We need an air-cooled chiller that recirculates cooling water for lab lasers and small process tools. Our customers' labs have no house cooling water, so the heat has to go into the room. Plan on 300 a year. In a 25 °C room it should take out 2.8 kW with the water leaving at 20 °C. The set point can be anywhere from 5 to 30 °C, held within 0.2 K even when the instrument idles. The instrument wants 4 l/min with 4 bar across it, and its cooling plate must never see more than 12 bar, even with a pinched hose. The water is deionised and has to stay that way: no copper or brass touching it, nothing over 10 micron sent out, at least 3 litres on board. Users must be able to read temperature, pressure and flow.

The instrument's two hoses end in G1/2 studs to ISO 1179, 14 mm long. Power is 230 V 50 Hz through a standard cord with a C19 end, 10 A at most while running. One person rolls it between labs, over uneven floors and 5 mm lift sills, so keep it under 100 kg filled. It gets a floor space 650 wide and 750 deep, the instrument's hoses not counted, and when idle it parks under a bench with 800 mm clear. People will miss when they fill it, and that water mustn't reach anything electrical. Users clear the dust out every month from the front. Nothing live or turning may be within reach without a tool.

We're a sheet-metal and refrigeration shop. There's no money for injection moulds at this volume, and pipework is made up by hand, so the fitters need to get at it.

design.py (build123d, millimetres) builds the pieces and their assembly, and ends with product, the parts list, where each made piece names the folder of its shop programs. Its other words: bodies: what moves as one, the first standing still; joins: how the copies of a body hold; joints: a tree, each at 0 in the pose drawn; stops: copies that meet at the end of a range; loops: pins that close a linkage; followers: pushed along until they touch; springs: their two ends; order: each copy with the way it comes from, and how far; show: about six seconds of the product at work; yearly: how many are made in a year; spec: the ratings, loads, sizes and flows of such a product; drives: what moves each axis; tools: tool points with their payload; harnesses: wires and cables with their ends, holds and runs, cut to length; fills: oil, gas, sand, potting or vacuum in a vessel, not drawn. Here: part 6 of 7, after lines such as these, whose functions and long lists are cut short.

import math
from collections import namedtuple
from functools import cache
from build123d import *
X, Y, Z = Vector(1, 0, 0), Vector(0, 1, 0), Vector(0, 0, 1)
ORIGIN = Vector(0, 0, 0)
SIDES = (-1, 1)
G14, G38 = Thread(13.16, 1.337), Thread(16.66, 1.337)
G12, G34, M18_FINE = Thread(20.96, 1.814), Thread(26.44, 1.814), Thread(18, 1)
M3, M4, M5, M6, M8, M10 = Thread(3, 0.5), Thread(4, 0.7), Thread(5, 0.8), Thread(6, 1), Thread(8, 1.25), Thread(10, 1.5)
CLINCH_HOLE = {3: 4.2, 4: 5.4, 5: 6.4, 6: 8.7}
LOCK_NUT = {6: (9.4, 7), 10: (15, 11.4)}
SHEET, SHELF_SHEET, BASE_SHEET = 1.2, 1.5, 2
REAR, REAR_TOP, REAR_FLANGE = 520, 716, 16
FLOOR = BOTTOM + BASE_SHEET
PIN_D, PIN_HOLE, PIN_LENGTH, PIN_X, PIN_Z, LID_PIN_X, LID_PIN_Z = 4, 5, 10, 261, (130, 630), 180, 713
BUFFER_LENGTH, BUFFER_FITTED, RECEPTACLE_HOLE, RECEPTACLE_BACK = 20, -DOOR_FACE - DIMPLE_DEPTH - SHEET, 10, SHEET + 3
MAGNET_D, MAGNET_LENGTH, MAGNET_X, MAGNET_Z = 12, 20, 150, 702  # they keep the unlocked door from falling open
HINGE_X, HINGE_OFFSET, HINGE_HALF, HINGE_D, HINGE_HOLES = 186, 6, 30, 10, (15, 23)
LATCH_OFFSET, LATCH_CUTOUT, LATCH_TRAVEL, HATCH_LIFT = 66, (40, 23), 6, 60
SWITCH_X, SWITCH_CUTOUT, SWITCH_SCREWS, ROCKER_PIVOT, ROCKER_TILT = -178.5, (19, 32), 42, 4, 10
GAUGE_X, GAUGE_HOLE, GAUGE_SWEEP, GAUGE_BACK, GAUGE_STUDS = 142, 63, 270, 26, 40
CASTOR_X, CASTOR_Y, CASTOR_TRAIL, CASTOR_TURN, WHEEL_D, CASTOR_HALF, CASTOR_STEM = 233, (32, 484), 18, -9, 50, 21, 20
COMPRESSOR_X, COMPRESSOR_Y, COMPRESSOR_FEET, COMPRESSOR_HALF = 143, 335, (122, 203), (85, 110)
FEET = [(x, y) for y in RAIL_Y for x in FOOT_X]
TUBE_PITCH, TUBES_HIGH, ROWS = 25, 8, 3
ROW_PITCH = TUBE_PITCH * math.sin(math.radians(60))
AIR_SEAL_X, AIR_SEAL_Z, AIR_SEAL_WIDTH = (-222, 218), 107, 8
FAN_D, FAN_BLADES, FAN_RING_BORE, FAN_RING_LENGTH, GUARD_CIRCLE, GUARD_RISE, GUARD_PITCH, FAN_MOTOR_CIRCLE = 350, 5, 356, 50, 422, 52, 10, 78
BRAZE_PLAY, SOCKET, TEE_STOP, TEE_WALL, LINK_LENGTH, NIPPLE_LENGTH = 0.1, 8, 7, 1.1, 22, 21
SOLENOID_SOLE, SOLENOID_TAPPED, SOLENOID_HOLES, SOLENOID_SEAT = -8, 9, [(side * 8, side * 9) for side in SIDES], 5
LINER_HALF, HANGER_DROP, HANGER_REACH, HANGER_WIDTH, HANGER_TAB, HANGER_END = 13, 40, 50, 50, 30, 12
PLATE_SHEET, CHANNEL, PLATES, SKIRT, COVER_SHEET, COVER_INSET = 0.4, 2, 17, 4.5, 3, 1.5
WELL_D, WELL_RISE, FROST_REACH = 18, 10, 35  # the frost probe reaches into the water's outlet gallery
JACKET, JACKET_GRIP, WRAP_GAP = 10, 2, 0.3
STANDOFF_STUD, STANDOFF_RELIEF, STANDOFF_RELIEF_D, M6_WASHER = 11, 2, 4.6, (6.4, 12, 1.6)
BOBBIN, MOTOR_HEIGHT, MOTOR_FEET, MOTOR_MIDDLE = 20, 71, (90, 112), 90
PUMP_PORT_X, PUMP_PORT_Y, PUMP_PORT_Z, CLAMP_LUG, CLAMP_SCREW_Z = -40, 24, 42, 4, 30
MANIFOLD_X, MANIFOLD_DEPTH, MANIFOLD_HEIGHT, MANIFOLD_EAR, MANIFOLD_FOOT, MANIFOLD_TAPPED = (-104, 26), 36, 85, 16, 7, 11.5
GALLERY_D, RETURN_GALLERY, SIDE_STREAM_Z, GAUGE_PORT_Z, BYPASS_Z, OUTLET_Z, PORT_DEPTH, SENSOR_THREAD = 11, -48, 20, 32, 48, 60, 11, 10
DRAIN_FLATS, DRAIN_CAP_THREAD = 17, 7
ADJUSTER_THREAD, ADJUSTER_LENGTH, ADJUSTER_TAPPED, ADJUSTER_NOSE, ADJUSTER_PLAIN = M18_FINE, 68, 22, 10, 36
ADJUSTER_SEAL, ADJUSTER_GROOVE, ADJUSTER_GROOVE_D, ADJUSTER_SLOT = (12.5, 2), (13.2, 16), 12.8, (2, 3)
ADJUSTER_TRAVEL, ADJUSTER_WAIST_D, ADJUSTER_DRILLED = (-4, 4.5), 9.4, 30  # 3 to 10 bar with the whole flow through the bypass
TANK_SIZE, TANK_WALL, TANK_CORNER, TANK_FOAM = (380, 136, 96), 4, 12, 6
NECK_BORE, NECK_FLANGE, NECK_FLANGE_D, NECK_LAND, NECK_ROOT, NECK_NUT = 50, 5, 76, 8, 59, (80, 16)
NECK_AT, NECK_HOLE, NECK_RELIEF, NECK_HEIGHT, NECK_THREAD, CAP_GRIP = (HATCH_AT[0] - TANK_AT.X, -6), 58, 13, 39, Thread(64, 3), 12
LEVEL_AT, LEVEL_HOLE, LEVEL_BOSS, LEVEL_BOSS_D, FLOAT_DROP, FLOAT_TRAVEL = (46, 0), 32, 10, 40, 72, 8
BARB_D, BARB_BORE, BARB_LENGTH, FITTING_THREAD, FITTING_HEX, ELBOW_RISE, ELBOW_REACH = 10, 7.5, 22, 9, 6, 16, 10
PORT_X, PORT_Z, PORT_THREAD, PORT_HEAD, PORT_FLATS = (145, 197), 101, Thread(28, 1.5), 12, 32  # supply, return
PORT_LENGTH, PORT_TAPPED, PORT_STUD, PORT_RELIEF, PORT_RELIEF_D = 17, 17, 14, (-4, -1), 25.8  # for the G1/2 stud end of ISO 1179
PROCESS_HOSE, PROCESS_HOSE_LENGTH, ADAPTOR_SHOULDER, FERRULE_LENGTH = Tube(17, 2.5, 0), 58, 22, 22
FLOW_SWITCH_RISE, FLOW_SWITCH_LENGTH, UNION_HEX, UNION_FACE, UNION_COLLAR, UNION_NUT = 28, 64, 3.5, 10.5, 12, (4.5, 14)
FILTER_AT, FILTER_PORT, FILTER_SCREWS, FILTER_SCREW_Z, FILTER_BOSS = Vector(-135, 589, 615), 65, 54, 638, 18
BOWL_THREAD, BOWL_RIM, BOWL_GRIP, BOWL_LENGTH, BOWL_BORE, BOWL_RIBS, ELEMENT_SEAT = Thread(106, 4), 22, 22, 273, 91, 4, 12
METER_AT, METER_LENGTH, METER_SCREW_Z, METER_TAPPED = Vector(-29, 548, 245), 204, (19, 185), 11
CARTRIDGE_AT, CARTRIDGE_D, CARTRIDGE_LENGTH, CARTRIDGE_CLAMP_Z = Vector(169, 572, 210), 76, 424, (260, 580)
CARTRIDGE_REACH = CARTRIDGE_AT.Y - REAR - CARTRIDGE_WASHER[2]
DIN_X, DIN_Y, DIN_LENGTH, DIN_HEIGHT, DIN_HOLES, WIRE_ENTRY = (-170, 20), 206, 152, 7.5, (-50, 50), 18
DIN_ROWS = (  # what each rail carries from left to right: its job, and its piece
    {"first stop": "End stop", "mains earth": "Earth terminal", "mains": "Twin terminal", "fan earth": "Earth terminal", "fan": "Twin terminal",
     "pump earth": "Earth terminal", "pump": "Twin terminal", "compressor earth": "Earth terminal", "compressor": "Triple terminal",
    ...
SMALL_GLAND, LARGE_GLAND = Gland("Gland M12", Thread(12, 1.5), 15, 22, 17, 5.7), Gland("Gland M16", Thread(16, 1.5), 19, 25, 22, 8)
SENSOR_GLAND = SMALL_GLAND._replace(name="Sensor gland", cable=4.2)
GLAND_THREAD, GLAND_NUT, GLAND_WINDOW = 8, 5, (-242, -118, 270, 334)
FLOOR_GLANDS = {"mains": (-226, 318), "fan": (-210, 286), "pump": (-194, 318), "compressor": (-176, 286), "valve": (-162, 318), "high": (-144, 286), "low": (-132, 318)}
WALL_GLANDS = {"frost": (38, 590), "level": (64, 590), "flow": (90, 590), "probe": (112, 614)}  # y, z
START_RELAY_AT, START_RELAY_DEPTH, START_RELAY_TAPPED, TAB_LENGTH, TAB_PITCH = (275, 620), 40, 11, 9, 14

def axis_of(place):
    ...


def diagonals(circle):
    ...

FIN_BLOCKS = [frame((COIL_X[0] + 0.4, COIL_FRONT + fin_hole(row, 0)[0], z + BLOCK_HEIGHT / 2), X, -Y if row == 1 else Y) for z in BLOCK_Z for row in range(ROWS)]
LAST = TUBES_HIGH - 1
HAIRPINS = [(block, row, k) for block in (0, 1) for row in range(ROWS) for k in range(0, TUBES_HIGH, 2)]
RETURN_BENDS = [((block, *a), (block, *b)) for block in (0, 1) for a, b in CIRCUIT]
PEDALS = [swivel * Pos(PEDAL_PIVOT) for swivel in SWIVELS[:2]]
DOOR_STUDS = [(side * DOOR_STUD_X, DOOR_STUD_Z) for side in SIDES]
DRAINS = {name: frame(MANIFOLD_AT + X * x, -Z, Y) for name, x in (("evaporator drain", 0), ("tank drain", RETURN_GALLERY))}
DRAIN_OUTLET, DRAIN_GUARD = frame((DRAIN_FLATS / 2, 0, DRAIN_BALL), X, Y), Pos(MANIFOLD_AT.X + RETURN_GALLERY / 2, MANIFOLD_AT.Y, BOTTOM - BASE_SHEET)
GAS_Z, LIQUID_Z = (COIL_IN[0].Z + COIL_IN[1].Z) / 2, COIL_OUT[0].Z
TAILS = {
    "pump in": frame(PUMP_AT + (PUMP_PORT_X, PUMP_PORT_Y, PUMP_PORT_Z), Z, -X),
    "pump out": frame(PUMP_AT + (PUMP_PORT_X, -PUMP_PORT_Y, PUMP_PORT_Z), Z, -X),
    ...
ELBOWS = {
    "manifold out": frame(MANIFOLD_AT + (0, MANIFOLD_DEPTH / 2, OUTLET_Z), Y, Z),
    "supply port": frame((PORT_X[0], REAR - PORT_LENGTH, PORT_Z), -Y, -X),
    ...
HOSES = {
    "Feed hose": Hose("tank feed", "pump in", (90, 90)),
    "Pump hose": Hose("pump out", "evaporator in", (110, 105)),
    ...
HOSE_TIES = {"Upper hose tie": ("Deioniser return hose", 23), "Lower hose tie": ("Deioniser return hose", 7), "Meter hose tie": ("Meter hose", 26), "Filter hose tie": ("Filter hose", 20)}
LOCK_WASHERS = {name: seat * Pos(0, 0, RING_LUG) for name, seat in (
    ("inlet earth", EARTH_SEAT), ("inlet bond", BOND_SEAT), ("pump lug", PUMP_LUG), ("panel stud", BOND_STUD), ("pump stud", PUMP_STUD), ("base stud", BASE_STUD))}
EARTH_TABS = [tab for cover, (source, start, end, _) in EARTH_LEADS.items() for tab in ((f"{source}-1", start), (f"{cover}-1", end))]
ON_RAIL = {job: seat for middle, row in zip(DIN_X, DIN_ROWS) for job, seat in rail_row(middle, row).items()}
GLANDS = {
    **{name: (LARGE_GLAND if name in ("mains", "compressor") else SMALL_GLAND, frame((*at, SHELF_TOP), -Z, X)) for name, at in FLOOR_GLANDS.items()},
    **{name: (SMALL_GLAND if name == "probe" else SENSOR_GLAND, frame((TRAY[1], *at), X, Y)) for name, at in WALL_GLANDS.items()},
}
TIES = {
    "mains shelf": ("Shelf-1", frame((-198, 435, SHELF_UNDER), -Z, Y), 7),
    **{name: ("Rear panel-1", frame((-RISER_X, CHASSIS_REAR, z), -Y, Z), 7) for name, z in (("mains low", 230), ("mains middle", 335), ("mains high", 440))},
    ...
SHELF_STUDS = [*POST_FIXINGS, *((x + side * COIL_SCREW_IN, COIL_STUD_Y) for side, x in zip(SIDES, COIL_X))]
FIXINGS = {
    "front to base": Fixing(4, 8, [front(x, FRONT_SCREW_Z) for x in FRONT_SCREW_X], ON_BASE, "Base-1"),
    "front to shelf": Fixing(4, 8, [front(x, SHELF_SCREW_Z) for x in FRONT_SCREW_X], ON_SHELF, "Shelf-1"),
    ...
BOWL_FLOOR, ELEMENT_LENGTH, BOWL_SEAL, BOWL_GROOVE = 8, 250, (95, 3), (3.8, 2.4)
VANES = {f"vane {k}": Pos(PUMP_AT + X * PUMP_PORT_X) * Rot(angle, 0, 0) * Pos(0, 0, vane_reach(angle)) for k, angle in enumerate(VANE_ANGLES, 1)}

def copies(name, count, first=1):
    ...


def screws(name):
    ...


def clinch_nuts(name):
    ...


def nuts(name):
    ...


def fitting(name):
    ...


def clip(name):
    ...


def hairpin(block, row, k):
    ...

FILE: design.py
def device(job):
    piece = ON_RAIL[job][0]
    return f"{piece}-{[other for other, (name, _) in ON_RAIL.items() if name == piece].index(job) + 1}"


def gland_copy(name):
    size = GLANDS[name][0]
    return f"{size.name}-{[other for other, (gland, _) in GLANDS.items() if gland == size].index(name) + 1}"


def gland_nut(name):
    thread = GLANDS[name][0].thread
    return f"Gland nut M{thread.d}-{[other for other, (gland, _) in GLANDS.items() if gland.thread == thread].index(name) + 1}"


def tie_mount(name):
    return f"Tie mount-{list(TIES).index(name) + 1}"


def male(thread, start, end, at=ORIGIN, axis=Z):
    return {"male": True, "d": thread.d, "pitch": thread.pitch, "from": Vector(at) + axis * start, "to": Vector(at) + axis * end}


def female(*where):
    return {**male(*where), "male": False}


def made(material, finish, *names, **more):
    return {name: {"folder": name.lower().replace(" ", "_"), "material": material, "finish": finish, **more} for name in names}


def bought(name, material, finish, grams=None, *threads, **more):
    return {"bought": name, "material": material, "finish": finish, **({"grams": grams} if grams else {}), **({"threads": threads} if threads else {}), **more}


STEEL, FRAME_STEEL, GALVANISED, STAINLESS, BRASS, RUBBER = "steel DC01", "mild steel S235", "galvanised steel DX51D", "stainless steel 316", "brass CW617N", "rubber EPDM"
PALE, SLATE, ZINC, BRIGHT, BLACK, NATURAL = "#d9d6d5 paint", "#687173 paint", "zinc steel", "stainless steel", "black plastic", "#e9e7de plastic"
CASTOR = f"twin-wheel castor 50, stem M10 x {CASTOR_STEM}, 50 kg"  # on an uneven floor, two of them carry it all
LATCH = "snap-in flush slide latch with return spring"
HINGE = "in-line lift-off hinge 60"
BREAKER = "two-pole rocker circuit breaker 250 V 13 A"
CONTROL = "PID temperature controller 78 x 35, 230 V 4 W, Pt100 input"
DIAL = "pressure gauge 63, 0 to 11 bar, G1/4 at the back"
FAN_UNIT = "axial fan 350 with external-rotor motor, 230 V 140 W, 1400 rpm"
COMPRESSOR = "hermetic compressor R134a 33 cm3, motor 230 V 1250 W with thermal overload"
SOLENOID = "pilot-operated solenoid valve 3/8 inch, 5 mm seat, Kv 0.6, normally closed, with return spring"
CHECK_UNIT = "spring check valve 3/8 inch for hot gas, copper ends"
EXPANSION = "thermostatic expansion valve R134a 3.5 kW, MOP 15 C"  # its pressure limit keeps the compressor within its current with water at 35 C
PUMP_MOTOR = "single-phase motor size 71, 230 V 250 W, 1425 rpm, with thermal cut-out"
PUMP = "stainless rotary vane pump 6 l/min, 10 bar, with a spring relief valve set to 11 bar"
FILLER_CAP = "vented screw cap 64 with gasket"
LEVEL_SWITCH = "reed float switch G3/4, 24 V"
FLOW_UNIT = "angle flow switch with G1/2 union nut, 1 l/min, reed contact 24 V"
DRAIN_VALVE = "angle drain cock R1/4 with long shank and threaded hose barb"
FILTER = "filter housing 10 inch, G3/8, PN 16, with bracket"  # its bowl is clear polyamide, and still good for the pump's 11 bar with water at 60 C
DUCTS = ["Front duct", "Rear duct", "Cross duct"]
METER = "variable-area flow meter 0 to 10 l/min, PN 16"

PIECES = {
    **made(FRAME_STEEL, PALE, "Base", "Front rail", "Rear rail", "Shelf"),
    **made(STEEL, PALE, "Front panel", "Rear panel", "Port plate", "Power plate", "Left side", "Right side",
           "Side cleat", "Top cover", "Top cleat", "Hatch ledge", "Hatch", "Electrical tray", "Splash lid", "Plug hood"),
    **made(STEEL, SLATE, "Door frame", "Grille", "Window cheek"),
    **made(STEEL, "black paint", "Fan shroud", "Fan ring"),
    **made(GALVANISED, ZINC, "Left end sheet", "Right end sheet", "Evaporator post", "Tank clamp"),
    **made("aluminium 3003-H14", "aluminium", "Fin block"),
    **made("copper", "copper", "Hairpin", set=True),
    **made("copper", "copper", "Return bend", "Discharge pipe", "Link pipe", "Gas feeder", "Lower coil outlet", "Upper coil outlet", "Drier pipe",
           "Liquid pipe", "Inlet nipple", "Solenoid pipe", "Hot gas pipe", "Suction pipe"),
    **made(STAINLESS, BRIGHT, "Cover plate", "Gas side cover", "Chevron plate", "Water stub", "Liquid stub", "Suction stub", "Bypass poppet"),
    **made(STAINLESS, BRIGHT, "Evaporator boss", threads=[male(M6, JACKET + STANDOFF_RELIEF, JACKET + STANDOFF_STUD)]),

    **made(STAINLESS, BRIGHT, "Water port", threads=[male(PORT_THREAD, -PORT_LENGTH, PORT_RELIEF[0]), female(G12, PORT_HEAD - PORT_TAPPED, PORT_HEAD),
                                                     female(G38, -PORT_LENGTH, FITTING_THREAD - PORT_LENGTH)]),
    **made(STAINLESS, BRIGHT, "Bypass adjuster", threads=[male(ADJUSTER_THREAD, ADJUSTER_PLAIN, ADJUSTER_LENGTH)]),
    **made("acetal (POM)", "white plastic", "Manifold", threads=[female(ADJUSTER_THREAD, MANIFOLD_X[0], MANIFOLD_X[0] + ADJUSTER_TAPPED, Z * BYPASS_Z, X)]),
    **made("acetal (POM)", "white plastic", "Restrictor"),
    **made("stainless steel 304", BRIGHT, "Bypass spring"),
    **made("HDPE", NATURAL, "Tank", "Tank spigot", "Standpipe"),
    **made("HDPE", NATURAL, "Filler neck", threads=[male(NECK_THREAD, NECK_RELIEF, NECK_HEIGHT)]),
    **made("HDPE", NATURAL, "Level boss", threads=[female(G34, -LEVEL_BOSS - TANK_WALL, 0)]),
    **made("foam", "black rubber", "Water side jacket", "Gas side jacket", "Evaporator wrap", "Tank mat", "Tank wrap", "Tank blanket"),
    **made("FR4", "green plastic", "Alarm board"),
    **made(STEEL, PALE, "Pipe stay", "Valve bracket"),
    **made(FRAME_STEEL, PALE, "Castor pad", "Filter backing"),
    **made(GALVANISED, ZINC, "Coil cover"),
    **made("copper", "copper", "Suction loop"),
    **made(STAINLESS, BRIGHT, "Port disc"),
    **made(STAINLESS, BRIGHT, "Probe boss", threads=[female(G14, -WELL_RISE - COVER_SHEET - CHANNEL, 0)]),
    **made("copper", "copper", "Accumulator pipe"),
    **made(FRAME_STEEL, PALE, "Accumulator hanger"),
    **made(FRAME_STEEL, "black paint", "Drain guard"),
    **made("HDPE", NATURAL, "Spill tray", "Overflow spigot"),

    "Locating pin": bought("projection weld pin 4 x 10", "cold-heading steel C10C", PALE),
    "Door stud": bought("quarter-turn stud 6 with button head", "stainless steel 304", BRIGHT),
    "Door buffer": bought(f"self-adhesive rubber sleeve 12 x 6, {BUFFER_LENGTH} long", RUBBER, "black rubber"),
    "Door magnet": {"bought": f"MAGNET {MAGNET_D}x{MAGNET_LENGTH}"},
    "Stud receptacle": bought("weld-on quarter-turn receptacle", STEEL, PALE),
    "Latch body": bought(LATCH, "ABS", BLACK),
    "Latch slide": bought(LATCH, "ABS", BLACK),
    **{name: bought(HINGE, "zinc", "#ecebe8 paint", None, *(female(M3, 0, HINGE_OFFSET, Z * z, X) for z in HINGE_HOLES)) for name in ("Hinge socket", "Hinge pin")},
    "Castor stem": bought(CASTOR, "steel C45", ZINC, None, male(M10, 0, CASTOR_STEM)),
    **{name: bought(CASTOR, "PA6", BLACK) for name in ("Castor hood", "Castor wheels", "Castor pedal")},

    "Main switch": bought(BREAKER, "PA6 V0", BLACK, 120, *(female(M3, -8, -SHEET, (0, side * SWITCH_SCREWS / 2)) for side in SIDES)),  # its threads are brass inserts
    "Switch rocker": bought(BREAKER, "PA6 V0", BLACK),
    "Controller": bought(CONTROL, "PC-ABS V0", "#383b36 plastic", 180),
    "Controller window": bought(CONTROL, "PC", "#0b0808 plastic"),
    "Controller key": bought(CONTROL, "PC-ABS V0", "#eceae8 plastic"),
    "Controller clip": bought("push-on panel clip for a 71 x 29 case", "PC-ABS V0", BLACK),
    "Lamp holder": bought("snap-in LED holder for an 8 mm hole", "PA6", "#f3e6dc plastic"),
    "Lamp": bought("amber LED indicator 24 V 0.3 W with leads", "PC", "#ffb000 plastic"),
    "Gauge case": bought(DIAL, "stainless steel 304", "chrome", 150, male(G14, -GAUGE_BACK - 21, -GAUGE_BACK - 10),
                         *(male(M4, -GAUGE_BACK - 10, -GAUGE_BACK, (side * GAUGE_STUDS / 2, 0)) for side in SIDES)),
    "Gauge dial": bought(DIAL, "aluminium 5052-H32", "white paint"),
    "Gauge pointer": bought(DIAL, "aluminium 5052-H32", "black paint"),
    "Gauge window": bought(DIAL, "PC", "clear"),
    "Gauge clamp": bought("U-clamp for a 63 gauge", STEEL, ZINC),
    "Gauge union": bought("push-in union G1/4 female x 4", STAINLESS, BRIGHT, None, female(G14, 1, 11)),

    "Air seal": bought("self-adhesive foam tape 8 x 7", "foam", "black rubber"),
    "Upper shroud seal": bought("self-adhesive foam tape 5 x 12", "foam", "black rubber"),
    "Seam seal": bought("self-adhesive foam tape 5 x 2", "foam", "black rubber"),
    "Corner seal": bought("self-adhesive foam tape 8 x 7", "foam", "black rubber"),
    "Lower shroud seal": bought("self-adhesive foam tape 8 x 10", "foam", "black rubber"),
    "Fan guard": bought("basket guard for a 350 fan", FRAME_STEEL, "black paint"),
    "Fan motor": bought(FAN_UNIT, "aluminium A380", "black paint", 1900, *(female(M5, GUARD_RISE - 10, GUARD_RISE, at) for at in diagonals(FAN_MOTOR_CIRCLE))),
    "Fan impeller": bought(FAN_UNIT, STEEL, "black paint", 1400),
    "Compressor": bought(COMPRESSOR, STEEL, "black paint", 19000),
    "Compressor rotor": bought(COMPRESSOR, "steel C45", "steel", 2400),
    "Connecting rod": bought(COMPRESSOR, "aluminium A380", "aluminium"),
    "Compressor piston": bought(COMPRESSOR, "cast iron", "steel"),
    "Compressor mount": bought("compressor grommet 30 x 23", "rubber NR", "black rubber"),
    "Mount sleeve": bought("grommet sleeve 11 x 23", STEEL, ZINC),
    "Mount washer": bought("large washer 8.4 x 24 x 2", STEEL, ZINC),
    "Compressor bolt": {"bought": "ISO4017 M8x35"},
    "Weld nut": bought("hexagon weld nut M8", "cold-heading steel C10C", PALE, None, female(M8, 0, 6.5)),

    **{name: bought("closed-cell foam pipe insulation 16 x 9", "foam", "black rubber") for name in ("Suction lagging", "Loop lagging")},
    "Accumulator": bought("angle suction accumulator 0.6 l, 28 bar, 5/8 copper ends", "copper", "black paint"),
    "Accumulator liner": bought("rubber-lined pipe clamp 76 with M6 boss", RUBBER, "black rubber"),
    "Accumulator clamp": bought("rubber-lined pipe clamp 76 with M6 boss", STEEL, ZINC, None, female(M6, 0, 9, -Y * HANGER_REACH, Y)),
    "Check valve": bought(CHECK_UNIT, "copper", "copper", 70),
    "Check poppet": bought(CHECK_UNIT, "stainless steel 304", BRIGHT),
    "Suction tee": bought("copper tee 5/8 x 5/8 x 1/4", "copper", "copper"),
    "Equal tee": bought("copper tee 3/8", "copper", "copper"),
    "Access tee": bought("copper tee 3/8 x 3/8 x 1/4", "copper", "copper"),
    "Mixing tee": bought("copper tee 1/2 x 1/2 x 3/8", "copper", "copper"),
    "Filter drier": bought("filter drier 053, 3/8 copper ends", "copper", "black paint", 320),
    "Drier liner": bought("rubber-lined pipe clamp 54 with M6 boss", RUBBER, "black rubber"),
    "Drier clamp": bought("rubber-lined pipe clamp 54 with M6 boss", STEEL, ZINC, None, female(M6, 0, 9, Y * (FLOOR - LIQUID_Z), Y)),
    "Pipe clip": bought("rubber-lined P-clip 3/8, band 12 x 0.5", STEEL, ZINC, flexible=True),
    "Pipe clip liner": bought("rubber-lined P-clip 3/8, band 12 x 0.5", RUBBER, "black rubber", flexible=True),
    "Sight glass": bought("moisture indicator 3/8, copper ends", BRASS, "brass", 110),
    "Expansion valve": bought(EXPANSION, BRASS, "brass", 280),
    "Capillary": bought(EXPANSION, "copper", "copper", flexible=True),
    "Sensing bulb": bought(EXPANSION, "copper", "copper", 20),
    "Bulb strap": bought("copper strap clip 10 wide", "copper", "copper", flexible=True),
    **{name: bought("self-adhesive foam tape, 3 thick", "foam", "black rubber") for name in ("Bulb tape", "Inlet lagging", "Upper accumulator lagging", "Lower accumulator lagging")},
    "Hot gas valve": bought(SOLENOID, BRASS, "brass", 170, *(female(M4, SOLENOID_SOLE, SOLENOID_SOLE + SOLENOID_TAPPED, at) for at in SOLENOID_HOLES)),
    "Valve plunger": bought(SOLENOID, "stainless steel 430", BRIGHT),
    "Valve coil": bought("clip-on solenoid coil 230 V 10 W with plug", "PBT-GF30", "#27508f plastic", 240),
    "High pressure switch": bought("cartridge pressure switch 24 V, opens at 18 bar", "copper", "#b3261e plastic", 45),
    "Low pressure switch": bought("cartridge pressure switch 24 V, opens under 1.3 bar", "copper", "#27508f plastic", 45),  # water at 4 C takes 1.7 to 2 bar
    "Service valve": bought("access valve 1/4 SAE with cap", BRASS, "brass"),

    "Filler cap": bought(FILLER_CAP, "PP", BLACK, None, female(NECK_THREAD, -CAP_GRIP, 0)),
    "Cap gasket": bought(FILLER_CAP, RUBBER, "black rubber"),
    "Neck gasket": bought("flat gasket 64 x 74 x 2", RUBBER, "black rubber"),
    "Neck nut": bought("tank connector back nut 64 x 3", "PP", BLACK, None, female(NECK_THREAD, 0, NECK_NUT[1])),
    "Level switch gasket": bought("flat gasket 27 x 36 x 2", RUBBER, "black rubber"),
    "Level switch": bought(LEVEL_SWITCH, "PP", "white plastic", None, male(G34, -12, 0)),
    "Level float": bought(LEVEL_SWITCH, "PP", "white plastic", 4),
    "Pump motor": bought(PUMP_MOTOR, "aluminium A380", "#3d5f86 paint", 5800),
    "Motor shaft": bought(PUMP_MOTOR, "steel C45", "steel"),
    "Pump head": bought(PUMP, STAINLESS, BRIGHT, 1050, *(female(G38, PUMP_PORT_Z - PORT_DEPTH, PUMP_PORT_Z, (PUMP_PORT_X, side * PUMP_PORT_Y)) for side in SIDES)),
    "Pump rotor": bought(PUMP, "stainless steel 303", BRIGHT),
    "Relief poppet": bought(PUMP, STAINLESS, BRIGHT),
    "Pump vane": bought(PUMP, "graphite", BLACK),
    "Pump clamp": bought("V-band clip 48", "stainless steel 304", BRIGHT, flexible=True),
    "Pump bobbin": bought("rubber bobbin 20 x 20, M6 male and female", "rubber NR", "black rubber", 18, male(M6, BOBBIN, BOBBIN + 15), female(M6, 0, 8)),
    **{name: {"bought": f"ORING {inside}x{cord}", "material": RUBBER} for name, (inside, cord) in (("Adjuster seal", ADJUSTER_SEAL), ("Bowl seal", BOWL_SEAL))},
    "Adjuster nut": bought("thin nut M18 x 1", STAINLESS, BRIGHT, None, female(ADJUSTER_THREAD, 0, 5)),
    "Temperature probe": bought("Pt100 probe G1/4", STAINLESS, BRIGHT, None, male(G14, -SENSOR_THREAD, 0)),
    "Frost probe": bought("NTC probe 10k G1/4", STAINLESS, BRIGHT, None, male(G14, -SENSOR_THREAD, 0)),
    "Drain valve": bought(DRAIN_VALVE, STAINLESS, BRIGHT, None, male(G14, -FITTING_THREAD, 0), male(G14, 0, DRAIN_CAP_THREAD, DRAIN_OUTLET.position, X)),
    "Drain lever": bought(DRAIN_VALVE, "PA6-GF30", BLACK),
    "Drain cap": bought("blanking cap G1/4 with captive seal", STAINLESS, BRIGHT, None, female(G14, 1, 11)),
    "Gauge elbow": bought("push-in swivel elbow G1/4 x 4", STAINLESS, BRIGHT, None, male(G14, -SENSOR_THREAD, 0)),
    "Gauge tube": bought("nylon tube 4 x 2.5", "PA6", "white plastic", flexible=True),
    "Port nut": bought("bulkhead nut M28 x 1.5", BRASS, "chrome", None, female(PORT_THREAD, 0, 8)),
    "Port adaptor": bought("hose adaptor G1/2 x 12 with captive seal", STAINLESS, BRIGHT, None, male(G12, -PORT_STUD, 0)),
    "Process hose": bought("process hose 12 x 17", RUBBER, "#2456b0 plastic"),
    "Hose ferrule": bought("crimp ferrule for a 12 x 17 hose", "stainless steel 304", BRIGHT),
    "Flow switch": bought(FLOW_UNIT, "PPS-GF40", BLACK, 70),
    "Union nut": bought(FLOW_UNIT, STAINLESS, BRIGHT, None, female(G12, UNION_NUT[0], UNION_COLLAR)),
    "Union nipple": bought("flat-faced nipple G3/8 x G1/2 with captive seals", STAINLESS, BRIGHT, None, male(G38, -FITTING_THREAD, 0), male(G12, UNION_HEX, UNION_FACE)),
    "Hose tail": bought("hose tail G3/8 x 10 with captive seal", STAINLESS, BRIGHT, None, male(G38, -FITTING_THREAD, 0)),
    "Hose elbow": bought("hose elbow R3/8 x 10, taper thread", "PVDF", "white plastic", None, male(G38, -FITTING_THREAD, 0)),
    "Hose clip": bought("worm-drive hose clip 12 to 20", "stainless steel 304", "blackened steel"),
    **{name: bought("braided EPDM hose 10 x 16, 20 bar", RUBBER, "black rubber") for name in (*HOSES, "Overflow hose")},
    **{name: bought("cable tie 3.6 x 140", "PA6", BLACK, flexible=True) for name in HOSE_TIES},

    "Filter head": bought(FILTER, "PP-GF30", "#5b9be8 plastic", 380, male(BOWL_THREAD, -BOWL_RIM - BOWL_GRIP, -BOWL_RIM),
                          *(female(G38, FILTER_PORT - PORT_DEPTH, FILTER_PORT, ORIGIN, X * side) for side in SIDES)),
    "Vent button": bought(FILTER, "PP", "#c8281e plastic"),
    "Filter bowl": bought(FILTER, "PA12", "clear", 520, female(BOWL_THREAD, -BOWL_GRIP, 0)),
    "Filter washer": bought("large washer 6.4 x 18 x 1.6", "stainless steel 304", BRIGHT),
    "Filter element": bought("spun filter cartridge 10 inch, 5 micron", "PP", "#c9a563 plastic", 120),
    "Meter end": bought(METER, "PVC", "#b9bbbc plastic", None, female(G38, 0, PORT_DEPTH), female(M4, 0, METER_TAPPED, (0, REAR - METER_AT.Y, METER_SCREW_Z[0]), Y)),
    "Meter tube": bought(METER, "PSU", "clear"),
    "Meter float": bought(METER, STAINLESS, BRIGHT),
    "Deioniser": bought("mixed-bed deionising cartridge 76 x 355, G3/8", "PP", "white plastic", 1200, female(G38, 0, PORT_DEPTH), female(G38, CARTRIDGE_LENGTH - PORT_DEPTH, CARTRIDGE_LENGTH)),
    "Cartridge liner": bought("rubber-lined pipe clamp 76 with M6 boss", RUBBER, "black rubber"),
    "Cartridge clamp": bought("rubber-lined pipe clamp 76 with M6 boss", STEEL, ZINC, None, female(M6, 0, 9, -Y * CARTRIDGE_REACH, Y)),
    "Cartridge washer": bought("large washer 6.6 x 22 x 2", STEEL, ZINC),

    "Mains inlet": bought("appliance inlet C20, 250 V 16 A", "PA6 V0", BLACK),
    "Inlet boot": bought("angled insulating boot for a C20 inlet", RUBBER, "black rubber"),
    **{name: bought("neutral-cure silicone sealant", "silicone", "white plastic") for name in ("Tray sealant", "Hatch sealant")},
    "Mounting rail": bought(f"top-hat rail 35 x 7.5, {DIN_LENGTH} long", GALVANISED, ZINC),
    "End stop": bought("snap-on end stop for a top-hat rail", "PA6 V0", "grey plastic", 5),
    "Earth terminal": bought("earth terminal block 2.5 mm2", "PA6 V0", "#8fb82a plastic", 16),
    "Twin terminal": bought("terminal block 2-way, 2.5 mm2, 24 A", "PA6 V0", "grey plastic", 16),
    "Triple terminal": bought("terminal block 3-way, 2.5 mm2, 24 A", "PA6 V0", "grey plastic", 24),
    "Neutral block": bought("bridged terminal block, 8 ways, 2.5 mm2, 24 A", "PA6 V0", "#2f6fc4 plastic", 36),
    "Motor breaker": bought("miniature circuit breaker 230 V C4", "PA6 V0", "#dcdcd6 plastic", 110),
    "Control breaker": bought("miniature circuit breaker 230 V C2", "PA6 V0", "#dcdcd6 plastic", 110),
    "Contactor": bought("modular contactor 25 A, coil 230 V 2 W", "PA6 V0", "#c9cbc9 plastic", 230),
    "Pump relay": bought("modular relay 16 A, coil 24 V 0.5 W", "PA6 V0", "#c9cbc9 plastic", 80),
    "Valve relay": bought("solid-state relay 230 V 2 A, input 4 to 32 V", "PA6 V0", BLACK, 70),
    "Power supply": bought("rail power supply 230 V to 24 V 15 W", "PC V0", "#4b5054 plastic", 80),
    "Restart timer": bought("modular anti-short-cycle timer relay 8 A, 5 s on make, 1 min from the last break, coil 24 V 0.5 W", "PA6 V0", "#c9cbc9 plastic", 70),
    "Run capacitor": bought("motor run capacitor 25 uF 450 V", "PP V0", "white plastic", 130, male(M8, -10, 0)),
    "Start capacitor": bought("motor start capacitor 100 uF 330 V", "PP V0", BLACK, 110, male(M8, -10, 0)),
    "Start relay": bought("potential start relay 230 V 35 A", "bakelite", BLACK, 110, female(M4, 0, START_RELAY_TAPPED)),
    "Standoff": {"bought": "STANDOFF M3x8"},
    **{name: bought("self-adhesive slotted wiring duct 25 x 40, cut to length", "PVC", "grey plastic") for name in DUCTS},
    **{f"{name} lid": bought("lid for a 25 wiring duct, cut to length", "PVC", "grey plastic") for name in DUCTS},
    **{name: bought(f"cable gland M{thread.d} x 1.5 for a {cable} cable", "PA6", BLACK, None, male(thread, -GLAND_THREAD, 0)) for name, thread, *_, cable in (SENSOR_GLAND, SMALL_GLAND, LARGE_GLAND)},
    **{f"Gland nut M{thread.d}": bought(f"gland lock nut M{thread.d} x 1.5", "PA6", BLACK, None, female(thread, 0, GLAND_NUT)) for _, thread, *_ in (SMALL_GLAND, LARGE_GLAND)},
    "Tie mount": bought("self-adhesive cable tie mount 19 x 19", "PA6", "white plastic"),
    "Toothed washer": bought("toothed lock washer DIN 6797 A 4.3", "stainless steel 304", BRIGHT),
    "Earth stud": bought("flanged weld stud M4 x 10", "cold-heading steel C10C", "copper", None, male(M4, 0, 10)),
    "Earth tab": bought("angled weld tab 6.3 x 0.8", STEEL, ZINC),

    "Grommet": bought("open grommet 22 x 16", RUBBER, "black rubber"),
    "Overflow grommet": bought("open grommet 22 x 16 for 2 mm sheet", RUBBER, "black rubber"),
    "Window grommet": bought("rectangular open grommet 20 x 56", RUBBER, "black rubber"),
    "Cable grommet": bought("open grommet 16 x 12", RUBBER, "black rubber"),
    "Tube grommet": bought("open grommet 10 x 4", RUBBER, "black rubber"),
    "Washer M6": {"bought": "ISO7089 M6"},
    "Shelf stud": {"bought": "STUD M4x12"},
    **{f"Nut M{size}": {"bought": f"ISO4032 M{size}"} for size in (4, 8)},
    **{f"Nut M{size}": {"bought": f"ISO7040 M{size}"} for size in LOCK_NUT},
    **{f"Screw M{size}x{length}": {"bought": f"ISO7380 M{size}x{length}", "finish": BRIGHT} for size, length, *_ in FIXINGS.values()},
    **{f"Clinch nut M{size}": {"bought": f"CLINCH M{size}"} for size in CLINCH_HOLE},
}


# ---------------------------------------------------------------- joins


def chain(how, *names):
    return [[a, b, how] for a, b in zip(names, names[1:])]


def each(names, other, how):
    return [[name, other, how] for name in names]


PLATE_STACK = ["Cover plate-1", *copies("Chevron plate", PLATES), "Gas side cover-1"]
GAS_LINE = ["Equal tee-1", "Link pipe-1", "Check valve-1", "Link pipe-2", "Access tee-1", "Link pipe-3", "Equal tee-2", "Solenoid pipe-1"]
LIQUID_LINE = ["Sight glass-1", "Drier pipe-1", "Filter drier-1", "Link pipe-4", "Access tee-2", "Link pipe-5", "Equal tee-3", "Lower coil outlet-1"]

JOINS = [
    *(join for name, fixing in FIXINGS.items() if fixing.host for join in each(clinch_nuts(name), fixing.host, "press")),
    # Spot and projection welds, made before the powder coat, for which threads and earth points are masked
    *each(["Front rail-1", "Rear rail-1", *copies("Castor pad", 4), *copies("Earth stud", 2, 2)], "Base-1", "weld"), ["Valve bracket-1", "Pipe stay-1", "weld"],
    *each(copies("Weld nut", 2), "Front rail-1", "weld"), *each(copies("Weld nut", 2, 3), "Rear rail-1", "weld"),
    ["Side cleat-1", "Left side-1", "weld"], ["Side cleat-2", "Right side-1", "weld"], ["Accumulator hanger-1", "Shelf-1", "weld"],
    *each(["Top cleat-1", "Hatch ledge-1"], "Top cover-1", "weld"),
    *each(copies("Locating pin", 2), "Left side-1", "weld"), *each(copies("Locating pin", 2, 3), "Right side-1", "weld"), *each(copies("Locating pin", 2, 5), "Top cover-1", "weld"),
    *each([*copies("Stud receptacle", 2), "Earth stud-1"], "Front panel-1", "weld"), ["Filter backing-1", "Rear panel-1", "weld"],
    *([f"Earth tab-{k}", host, "weld"] for k, (host, _) in enumerate(EARTH_TABS, 1)),
    # TIG tacks; pliers close the grille's upper seam at each
    *each(["Grille-1", *copies("Window cheek", 2)], "Door frame-1", "weld"), ["Fan ring-1", "Fan shroud-1", "weld"],
    ["Plug hood-1", "Power plate-1", "weld"],  # along its whole top edge, so that no water gets behind it
    # Pressed and snapped in
    *each(copies("Shelf stud", len(SHELF_STUDS)), "Shelf-1", "press"), *each(copies("Standoff", 4), "Electrical tray-1", "press"),
    *each(copies("Latch body", 2), "Hatch-1", "snap"), *each(copies("Lamp holder", 3), "Front panel-1", "snap"),
    *([device(job), rail, "snap"] for row, rail in zip(DIN_ROWS, copies("Mounting rail", 2)) for job in row), *([f"{name} lid-1", f"{name}-1", "snap"] for name in DUCTS),
    *([lamp, holder, "press"] for lamp, holder in zip(copies("Lamp", 3), copies("Lamp holder", 3))),
    ["Controller clip-1", "Controller-1", "clamp"], ["Restrictor-1", fitting("side out"), "press"], ["Inlet boot-1", "Mains inlet-1", "press"],
    *each(["Filler neck-1", "Level boss-1"], "Tank blanket-1", "press"),  # the foam is stretched over them
    # The hairpins are expanded from inside into the fin collars and end sheets, whose own stretch is left out
    *([hairpin(*at), other, "crimp"] for at in HAIRPINS for other in (f"Fin block-{at[0] * ROWS + at[1] + 1}", "Left end sheet-1", "Right end sheet-1")),
    # Hard brazes by torch under nitrogen, with silver where brass or stainless steel is joined; none is soft solder
    *([name, hairpin(*at), "solder"] for name, pair in zip(copies("Return bend", len(RETURN_BENDS)), RETURN_BENDS) for at in pair),
    *chain("solder", hairpin(0, 2, LAST), "Gas feeder-1", "Equal tee-1", "Gas feeder-2", hairpin(1, 2, LAST)),
    *chain("solder", *GAS_LINE, "Hot gas valve-1", "Hot gas pipe-1", "Mixing tee-1", "Inlet nipple-2", "Expansion valve-1", "Liquid pipe-1", *LIQUID_LINE, hairpin(0, 0, 0)),
    *chain("solder", "Equal tee-3", "Upper coil outlet-1", hairpin(1, 0, 0)),
    *chain("solder", "Mixing tee-1", "Inlet nipple-1", "Liquid stub-1"),
    *chain("solder", "Suction stub-1", "Suction pipe-1", "Suction tee-1", "Accumulator pipe-1", "Accumulator-1", "Suction loop-1", "Compressor-1", "Discharge pipe-1", "Equal tee-2"),
    ["High pressure switch-1", "Access tee-1", "solder"], ["Service valve-1", "Access tee-2", "solder"],
    ["Low pressure switch-1", "Suction tee-1", "solder"], ["Service valve-2", "Compressor-1", "solder"],
    # Vacuum brazed in one heat, with nickel filler, which deionised water doesn't attack
    *chain("braze", *PLATE_STACK),
    *each([*copies("Water stub", 2), *copies("Evaporator boss", 2)], "Cover plate-1", "braze"), *each(["Liquid stub-1", "Suction stub-1"], "Gas side cover-1", "braze"),
    *(join for plate in PLATE_STACK[:2] for join in each(copies("Port disc", 2), plate, "braze")),
    *(join for plate in PLATE_STACK[-2:] for join in each(["Port disc-3", "Probe boss-1"], plate, "braze")),
    # Spin welds
    *each([*copies("Tank spigot", 3), "Filler neck-1", "Level boss-1"], "Tank-1", "weld"), ["Standpipe-1", "Tank spigot-3", "weld"], ["Overflow spigot-1", "Spill tray-1", "weld"],
    # Self-adhesive foam, rubber, ducts and tie mounts; the magnets are bonded with epoxy
    *([f"{name}-1", "Electrical tray-1", "glue"] for name in DUCTS), *([tie_mount(name), host, "glue"] for name, (host, *_) in TIES.items()),
    *each([*copies("Door buffer", 2), *copies("Door magnet", 2)], "Door frame-1", "glue"),
    ["Air seal-1", "Left end sheet-1", "glue"], ["Air seal-2", "Right end sheet-1", "glue"],
    *each(["Upper shroud seal-1", "Seam seal-1", *copies("Corner seal", 2)], "Front panel-1", "glue"), *chain("glue", "Top cover-1", "Hatch sealant-1", "Hatch ledge-1"),
    ["Lower shroud seal-1", "Base-1", "glue"], *chain("glue", "Shelf-1", "Tray sealant-1", "Electrical tray-1"),
    *chain("glue", "Cover plate-1", "Water side jacket-1", "Evaporator wrap-1", "Gas side jacket-1", "Gas side cover-1"),
    *each([*copies("Tank wrap", 2), "Shelf-1"], "Tank mat-1", "glue"), *chain("glue", "Bulb tape-1", "Suction lagging-1", "Suction pipe-1"), ["Inlet lagging-1", "Mixing tee-1", "glue"],
    *each(["Upper accumulator lagging-1", "Lower accumulator lagging-1"], "Accumulator-1", "glue"), ["Loop lagging-1", "Suction loop-1", "glue"],
    *chain("clamp", "Sensing bulb-1", "Bulb strap-1", "Suction pipe-1"), *chain("clamp", "Pump head-1", "Pump clamp-1", "Pump motor-1"),
    ["Valve coil-1", "Hot gas valve-1", "clamp"], ["Drier liner-1", "Filter drier-1", "clamp"], ["Pipe clip liner-1", "Drier pipe-1", "clamp"],
    *each(copies("Cartridge liner", 2), "Deioniser-1", "clamp"), ["Accumulator liner-1", "Accumulator-1", "clamp"],
    *([clip(end), f"{name}-1", "clamp"] for name, hose in HOSES.items() for end in hose[:2]), [clip("overflow"), "Overflow hose-1", "clamp"],
    *([f"{name}-1", other, "tie"] for name, (hose, _) in HOSE_TIES.items() for other in (f"{hose}-1", "Rear panel-1")),
    *([hose, adaptor, "press"] for hose, adaptor in zip(copies("Process hose", 2), copies("Port adaptor", 2))), ["Overflow hose-1", "Overflow spigot-1", "press"],  # pushed over barbs
    *([ferrule, hose, "crimp"] for ferrule, hose in zip(copies("Hose ferrule", 2), copies("Process hose", 2))),
    *chain("press", "Gauge elbow-1", "Gauge tube-1", "Gauge union-1"),  # push-in collets
    ["Filter element-1", "Filter bowl-1", "rests"],  # once the bowl is tight, the housing's knife edges bite into both its ends
]


# ---------------------------------------------------------------- order of assembly


def put(names, way=None, travel=30):
    return {"put": [names] if isinstance(names, str) else names, **({} if way is None else {"from": way, "travel": travel})}


def led(names, *path):
    return {**put(names), "path": path}


def laid(names, how):
    return {**put(names), "in_place": how}


def group(name, *steps):
    return {"group": name, "steps": steps}


def screwed(*names):
    return [put(screws(name), axis_of(FIXINGS[name].places[0]), FIXINGS[name].length + 1) for name in names]


def with_nuts(host):
    """A sheet, and the clinch nuts that are pressed into it."""
    return [put(host), *pressed_in(host)]


def pressed_in(host):
    return [put(clinch_nuts(name), -axis_of(fixing.places[0]), 3) for name, fixing in FIXINGS.items() if fixing.host == host]


def fitted(*names):
    return [put(fitting(name), axis_of({**TAILS, **ELBOWS}[name]), FITTING_THREAD + 1) for name in names]


def stuck_on(host):
    return [put(tie_mount(name), axis_of(place), 8) for name, (sheet, place, _) in TIES.items() if sheet == host]


def tabbed(host):
    return [put(f"Earth tab-{k}", axis_of(place), 20) for k, (sheet, place) in enumerate(EARTH_TABS, 1) if sheet == host]


def glanded(names, way):
    return [put([gland_copy(name) for name in names], way, 10), put([gland_nut(name) for name in names], -way, 10)]


def earthed(name, *path):
    """The toothed washer and the nut over the ring terminals of an earth point."""
    return [led(f"Toothed washer-{list(LOCK_WASHERS).index(name) + 1}", *path), led(nuts(name), *path)]


def plumbed(*names):
    return [step for name in names for step in (laid(f"{name}-1", "threaded"), {**put([clip(end) for end in HOSES[name][:2]]), "along": f"{name}-1"})]


ORDER = [
    put("Base-1"), put(copies("Castor pad", 4), Z, 120),
    group("front rail", put("Front rail-1"), put(copies("Weld nut", 2), -Z)), put("@front rail", Z, 120),
    group("rear rail", put("Rear rail-1"), put(copies("Weld nut", 2, 3), -Z), *pressed_in("Rear rail-1")), put("@rear rail", Z, 120),
    put(copies("Earth stud", 2, 2), Z, 120), *tabbed("Base-1"), *pressed_in("Base-1"),
    *(put([f"Castor stem-{k}", f"Castor hood-{k}", f"Castor wheels-{k}", *[f"Castor pedal-{k}"] * (k <= len(PEDALS))], -Z) for k in range(1, 5)),
    put(copies("Nut M10", 4), Z),

    group("right end sheet", *with_nuts("Right end sheet-1")),
    group("condenser", *with_nuts("Left end sheet-1"), *(put(name, X, 40) for name in copies("Fin block", len(FIN_BLOCKS))), put(copies("Coil cover", 2), X, 40), *screwed("casing left"),
          put("@right end sheet", X, 40), *screwed("casing right"), put(copies("Hairpin", len(HAIRPINS)), -X, 430), put(copies("Return bend", len(RETURN_BENDS)), X)),
    put("@condenser", Z, 120), led(screws("coil left"), -Z * 12, X * 80), led(screws("coil right"), -Z * 12, -X * 80),

    group("adjuster", put("Bypass adjuster-1"), put("Adjuster seal-1", X), put("Bypass spring-1", X), put("Bypass poppet-1", X, 50)),
    group("metering tail", put(fitting("side out")), put("Restrictor-1", -Y)),
    group("manifold", put("Manifold-1"), put("@metering tail", Y), *fitted("manifold in", "bypass", "side in", "manifold out")),
    put("@manifold", Z), *screwed("manifold"), put("@adjuster", -X, 95), *screwed("adjuster stop"), put("Adjuster nut-1", -X),
    led("Drain guard-1", -Z * 3, Y * 160), led(screws("drain guard"), -Z * 12, Y * 150),
    *(led([f"Drain valve-{k}", f"Drain lever-{k}"], -Z * 30, Y * 130) for k in (1, 2)), put(copies("Drain cap", 2), Y, 90), put("Gauge elbow-1", X, 12), put("Temperature probe-1", X),

    group("port plate", put("Port plate-1"), put(copies("Water port", 2), Y), put(copies("Port nut", 2), -Y), put(copies("Port adaptor", 2), Y), put("Union nipple-1", -Y)),
    put("@port plate", Y, 40), *screwed("port plate"), *fitted("supply port"), put(["Flow switch-1", "Union nut-1"], -Y, 10),
    group("power plate", put("Power plate-1"), put("Plug hood-1", Y), *pressed_in("Power plate-1"), put("Mains inlet-1", Y, 40), *screwed("mains inlet", "earth"), put(nuts("earth screw"), -Y, 14), put(copies("Grommet", 2), -Y, 10)),
    put("@power plate", Y, 40), *screwed("power plate"), *earthed("base stud", Z * 150),

    group("compressor", put(["Compressor-1", "Compressor rotor-1", "Connecting rod-1", "Compressor piston-1"]), put(copies("Compressor mount", 4), -Z), put(copies("Mount sleeve", 4), -Z),
          *(put(washer, Y * math.copysign(1, y - COMPRESSOR_Y), 50) for washer, (_, y) in zip(copies("Mount washer", 4), FEET))),
    put("@compressor", Z, 450), put(copies("Compressor bolt", 4), Z, 40),
    put("Service valve-2", Z),
    group("suction", put("Suction tee-1"), put("Suction pipe-1", Y), put("Low pressure switch-1", -X), put("Accumulator pipe-1", -Y), put("Accumulator-1", -X),
          put("Accumulator clamp-1", -Z, 120), led("Suction loop-1", -Z * (SOCKET + 1), -Y * 150)),
    put("@suction", Z, 430),
    group("plate pack", put(PLATE_STACK[0]), put(copies("Port disc", 2), X), *(put(name, X, 10) for name in PLATE_STACK[1:-1]), put(["Port disc-3", "Probe boss-1"], X),
          put(PLATE_STACK[-1], X), put(["Liquid stub-1", "Suction stub-1"], X), put([*copies("Water stub", 2), *copies("Evaporator boss", 2)], -X)),
    group("post", *with_nuts("Evaporator post-1")),
    group("evaporator", put("@plate pack"), put("Frost probe-1", X, 40), put("Water side jacket-1", -X, 50), put("@post", -X, 50), put(copies("Washer M6", 2), -X), put(copies("Nut M6", 2, 5), -X)),
    led("@evaporator", -X * 15, Z * 460), *screwed("post"),
    group("pipe set", put(GAS_LINE[0]), put("Gas feeder-1", -Z), put("Gas feeder-2", Z), *(put([name, *["Check poppet-1"] * (name == "Check valve-1")], Y) for name in GAS_LINE[1:]),
          put("High pressure switch-1", Z), put(["Hot gas valve-1", "Valve plunger-1"], Y), put("Hot gas pipe-1", Y), put("Mixing tee-1", -Z),
          put("Inlet nipple-1", -X), put("Inlet nipple-2", X), put("Expansion valve-1", X), put("Liquid pipe-1", -Z), *(put(name, -Y) for name in LIQUID_LINE[:3]),
          put("Drier clamp-1", -Y, 80), *(put(name, -Y) for name in LIQUID_LINE[3:]), put("Service valve-1", Z, 12), put("Upper coil outlet-1", Z, 12)),
    led("@pipe set", X * (SOCKET + 1), Z * 10, Y * ROW_PITCH / 2, X * 9, Z * 25, X * 210), put("Discharge pipe-1", Z, 220),
    laid("Drier liner-1", "opened"), *screwed("drier"), laid("Evaporator wrap-1", "wound"), laid("Gas side jacket-1", "opened"), laid("Inlet lagging-1", "wound"),
    put("Sensing bulb-1", Z), laid("Bulb strap-1", "wound"), laid("Suction lagging-1", "opened"), laid("Capillary-1", "threaded"), laid("Bulb tape-1", "wound"),
    laid("Accumulator liner-1", "opened"), laid(["Upper accumulator lagging-1", "Lower accumulator lagging-1"], "wound"), laid("Loop lagging-1", "opened"),
    put("Valve coil-1", Z, 60), led("Lower shroud seal-1", Z * (AIR_SEAL_WIDTH + 2), -Y * 30), put(copies("Air seal", 2), -Y), put("Grommet-3", X, 10), put("Overflow grommet-1", Z, 10), *stuck_on("Base-1"),

    put(copies("Pump bobbin", 4), Z), *screwed("bobbins"),
    group("pump", put(["Pump motor-1", "Motor shaft-1"]), put(["Pump head-1", "Pump rotor-1", "Relief poppet-1", *copies("Pump vane", len(VANES))], -X), laid("Pump clamp-1", "opened"),
          *screwed("pump clamp"), *fitted("pump in", "pump out")),
    led("@pump", Z * 17, -X * 300), put(copies("Nut M6", 4), Z, 10), *earthed("pump lug", Z * 400), *earthed("pump stud", Z * 500),

    group("return spigot", put("Tank spigot-3"), put("Standpipe-1", Z)),
    group("tank", put("Tank-1"), put(copies("Tank spigot", 2), -Z), put("@return spigot", -Z, 90), put(["Filler neck-1", "Level boss-1"], Z), put("Tank blanket-1", Z, 45),
          put("Level switch gasket-1", Z), put(["Level switch-1", "Level float-1"], Z, 90), put("Tank wrap-1", -Y, 80), put("Tank wrap-2", Y, 80)),
    group("spill tray", put("Spill tray-1"), put("Overflow spigot-1", -Z)),
    group("tray", *with_nuts("Electrical tray-1"), put(copies("Standoff", 4), -Z, 10), *glanded(FLOOR_GLANDS, -Z), *glanded(WALL_GLANDS, X),
          put(copies("Mounting rail", 2), Z), *screwed("mounting rail"), *(put(device(job), Z, 80) for job in ON_RAIL), put([f"{name}-1" for name in DUCTS], Z, 80),
          put("Alarm board-1", Z), *screwed("board")),
    group("shelf", *with_nuts("Shelf-1"), put("Accumulator hanger-1", -Z), *tabbed("Shelf-1"), put(copies("Shelf stud", len(SHELF_STUDS)), Z, 15), put(["Tube grommet-1", "Cable grommet-1", "Overflow grommet-2"], Z, 10),
          put("@tray", Z, 150), *screwed("tray"), laid("Tray sealant-1", "poured"), put("Tank mat-1", Z, 150), put("@tank", Z, 180), put(copies("Tank clamp", 2), Z, 150), *screwed("tank"),
          put("Neck gasket-1", Z, 40), put("@spill tray", Z, 80), put("Neck nut-1", Z, 40), put(["Filler cap-1", "Cap gasket-1"], Z),
          put(["Run capacitor-1", "Start capacitor-1", "Start relay-1"], -X, 12), put(copies("Nut M8", 2), X), *screwed("start relay"), *stuck_on("Shelf-1"), *stuck_on("Tank clamp-2"), *stuck_on("Electrical tray-1")),
    put("@shelf", Z, 60), led(nuts("post"), -Z * 30, -X * 15, Y * 80), led(nuts("coil left"), -Z * 30, -X * 80), led(nuts("coil right"), -Z * 30, X * 80),
    group("stay", put("Pipe stay-1"), put("Valve bracket-1", -X)), put("@stay", X, 60), *screwed("stay to base", "stay to shelf", "hot gas valve", "accumulator"),
    laid(["Pipe clip-1", "Pipe clip liner-1"], "opened"), *screwed("pipe clip"), led(nuts("pipe clip"), -X * 7, Z * 20, Y * 30, X * 60),
    group("front", put("Front panel-1"), put([*copies("Stud receptacle", 2), "Earth stud-1"], Y), *tabbed("Front panel-1"), put(["Upper shroud seal-1", "Seam seal-1"], Y), put(copies("Corner seal", 2), Y), put(copies("Hinge socket", 2), -Y), *screwed("hinges"),
          put(["Main switch-1", "Switch rocker-1"], Y), *screwed("switch"),
          put(["Controller-1", "Controller window-1", *copies("Controller key", 4)], -Y, 70), put("Controller clip-1", Y, 70), put(copies("Lamp holder", 3), -Y), put(copies("Lamp", 3), -Y),
          put(["Gauge case-1", "Gauge dial-1", "Gauge pointer-1", "Gauge window-1"], -Y, 55), put("Gauge clamp-1", Y, 55), put(nuts("gauge"), Y), put("Gauge union-1", Y)),
    put("@front", -Y, 80), *screwed("front to base", "front to shelf"),
    laid("Gauge tube-1", "threaded"), *plumbed("Feed hose", "Pump hose", "Chilled hose", "Bypass hose", "Return hose"),
    laid("Overflow hose-1", "threaded"), {**put(clip("overflow")), "along": "Overflow hose-1"},

    group("fan", put("Fan guard-1"), put(["Fan motor-1", "Fan impeller-1"], -Y, 90), *screwed("fan motor")),
    group("shroud", put("Fan shroud-1"), put("Fan ring-1", Y, 40), *pressed_in("Fan shroud-1"), put("@fan", Y, 70), *screwed("fan guard")),
    put("@shroud", -X, 470), *screwed("shroud left", "shroud right"),

    group("filter", put(["Filter head-1", "Vent button-1"]), *fitted("filter in", "filter out")),
    group("meter", put([*copies("Meter end", 2), "Meter tube-1", "Meter float-1"]), *fitted("meter in", "meter out")),
    group("deioniser", put("Deioniser-1"), put(["Cartridge liner-1", "Cartridge clamp-1"], -Z, 80), put(["Cartridge liner-2", "Cartridge clamp-2"], Z, 80), *fitted("cartridge in", "cartridge out")),
    group("backing", *with_nuts("Filter backing-1")),
    group("back", *with_nuts("Rear panel-1"), put("@backing", -Y), *tabbed("Rear panel-1"), put("Window grommet-1", -Y, 10), put("@filter", Y), put(copies("Filter washer", 2), Y), put("@meter", Y),
          put(copies("Cartridge washer", 2, 3), Y), put("@deioniser", Y), put(copies("Cartridge washer", 2), -Y), *screwed("filter", "meter", "cartridge"), *stuck_on("Rear panel-1")),
    put("@back", Y), *screwed("rear to base", "rear to shelf", "under the filter"),
    group("bowl", put("Filter bowl-1"), put("Bowl seal-1", Z), put("Filter element-1", Z, 260)), led("@bowl", -Z * 40, Y * 130),
    laid("Inlet boot-1", "threaded"), *earthed("inlet earth", -Y * 25, Z * 80, -X * 200), *earthed("inlet bond", -Y * 20, Z * 80, -X * 200), *earthed("panel stud", Y * 50, Z * 150),
    led("Rear duct lid-1", Z * 10, -X * 50, Z * 160), put("Front duct lid-1", Z, 170), put("Cross duct lid-1", Z, 170),
    group("splash lid", put("Splash lid-1"), *tabbed("Splash lid-1")), led("@splash lid", Z * 33, Y * 35, Z * 60), *screwed("splash lid left", "splash lid right"),
    *plumbed("Filter hose", "Meter hose", "Supply hose", "Deioniser feed hose", "Deioniser return hose"),
    laid([f"{name}-1" for name in HOSE_TIES], "tied"), put(copies("Process hose", 2), Y), put(copies("Hose ferrule", 2), Y, PROCESS_HOSE_LENGTH + 5),

    group("door", put("Door frame-1"), put("Grille-1", -Y), put(copies("Window cheek", 2), -Y), put([*copies("Door buffer", 2), *copies("Door magnet", 2)], Y),
          put(copies("Hinge pin", 2), -Z), *screwed("door hinges")),
    led("@door", -X * 12, -Y * 40),
    *({**put(stud, -Y, 40), "turn": {"at": (x, 0, z), "axis": -Y, "angle": 90}} for stud, (x, z) in zip(copies("Door stud", 2), DOOR_STUDS)),
    group("left side", put("Left side-1"), put("Side cleat-1", X), put(copies("Locating pin", 2), Y, 12), *tabbed("Left side-1")),
    group("right side", put("Right side-1"), put("Side cleat-2", -X), put(copies("Locating pin", 2, 3), Y, 12), *tabbed("Right side-1")),
    led("@left side", Y * PIN_LENGTH, -X * 60), led("@right side", Y * PIN_LENGTH, X * 60), *screwed("sides low", "sides high"),
    group("top", put("Top cover-1"), put(["Top cleat-1", "Hatch ledge-1"], -Z), put(copies("Locating pin", 2, 5), Y, 12), *tabbed("Top cover-1"), laid("Hatch sealant-1", "poured")),
    group("lid", put("Hatch-1"), put(copies("Latch body", 2), Z), put("Latch slide-1", -X, 40), put("Latch slide-2", X, 40),
          {**put("@top", -Z), "aside": {"Latch slide-1": X * LATCH_TRAVEL, "Latch slide-2": -X * LATCH_TRAVEL}}),
    led("@lid", Y * PIN_LENGTH, Z * 60), *screwed("lid"),
]


# ---------------------------------------------------------------- what moves


def joint(name, kind, at, axis, travel=None, on="frame", **more):
    """Each joint moves the body of its own name."""
    return {"name": name, "type": kind, "on": on, "moves": name, "at": at, "axis": axis, **({"range": travel} if travel else {}), **more}


CASTOR_NAMES = ["front left", "front right", "rear left", "rear right"]
UNLATCHED = {"left latch": LATCH_TRAVEL, "right latch": LATCH_TRAVEL}
UNLOCKED = {"left door stud": 90, "right door stud": 90}
ADJUSTER_TURNS = [360 * travel / ADJUSTER_THREAD.pitch for travel in ADJUSTER_TRAVEL]

BODIES = {
    "frame": ["Base-1"],
    "door": ["Door frame-1", "Grille-1", *copies("Window cheek", 2), *copies("Door buffer", 2), *copies("Door magnet", 2), *copies("Hinge pin", 2), *screws("door hinges")],
    **{name: [stud] for name, stud in zip(UNLOCKED, copies("Door stud", 2))},
    "hatch": ["Hatch-1", *copies("Latch body", 2)],
    **{name: [slide] for name, slide in zip(UNLATCHED, copies("Latch slide", 2))},
    "filler cap": ["Filler cap-1", "Cap gasket-1"], "filter bowl": ["Filter bowl-1", "Bowl seal-1", "Filter element-1"],
    "fan": ["Fan impeller-1"], "pump": ["Motor shaft-1", "Pump rotor-1"], "compressor": ["Compressor rotor-1"], "hot gas valve": ["Valve plunger-1"],
    "connecting rod": ["Connecting rod-1"], "piston": ["Compressor piston-1"], **{name: [vane] for name, vane in zip(VANES, copies("Pump vane", len(VANES)))},
    "rocker": ["Switch rocker-1"], "pointer": ["Gauge pointer-1"], "level float": ["Level float-1"], "meter float": ["Meter float-1"],
    "bypass poppet": ["Bypass poppet-1"], "bypass adjuster": ["Bypass adjuster-1", "Adjuster seal-1"], "relief valve": ["Relief poppet-1"], "check valve": ["Check poppet-1"],
    **{name: [lever] for name, lever in zip(DRAINS, copies("Drain lever", 2))},
    **{f"{name} swivel": [hood] for name, hood in zip(CASTOR_NAMES, copies("Castor hood", 4))},
    **{f"{name} wheel": [wheels] for name, wheels in zip(CASTOR_NAMES, copies("Castor wheels", 4))},
    **{f"{name} brake": [pedal] for name, pedal in zip(CASTOR_NAMES, copies("Castor pedal", len(PEDALS)))},
}
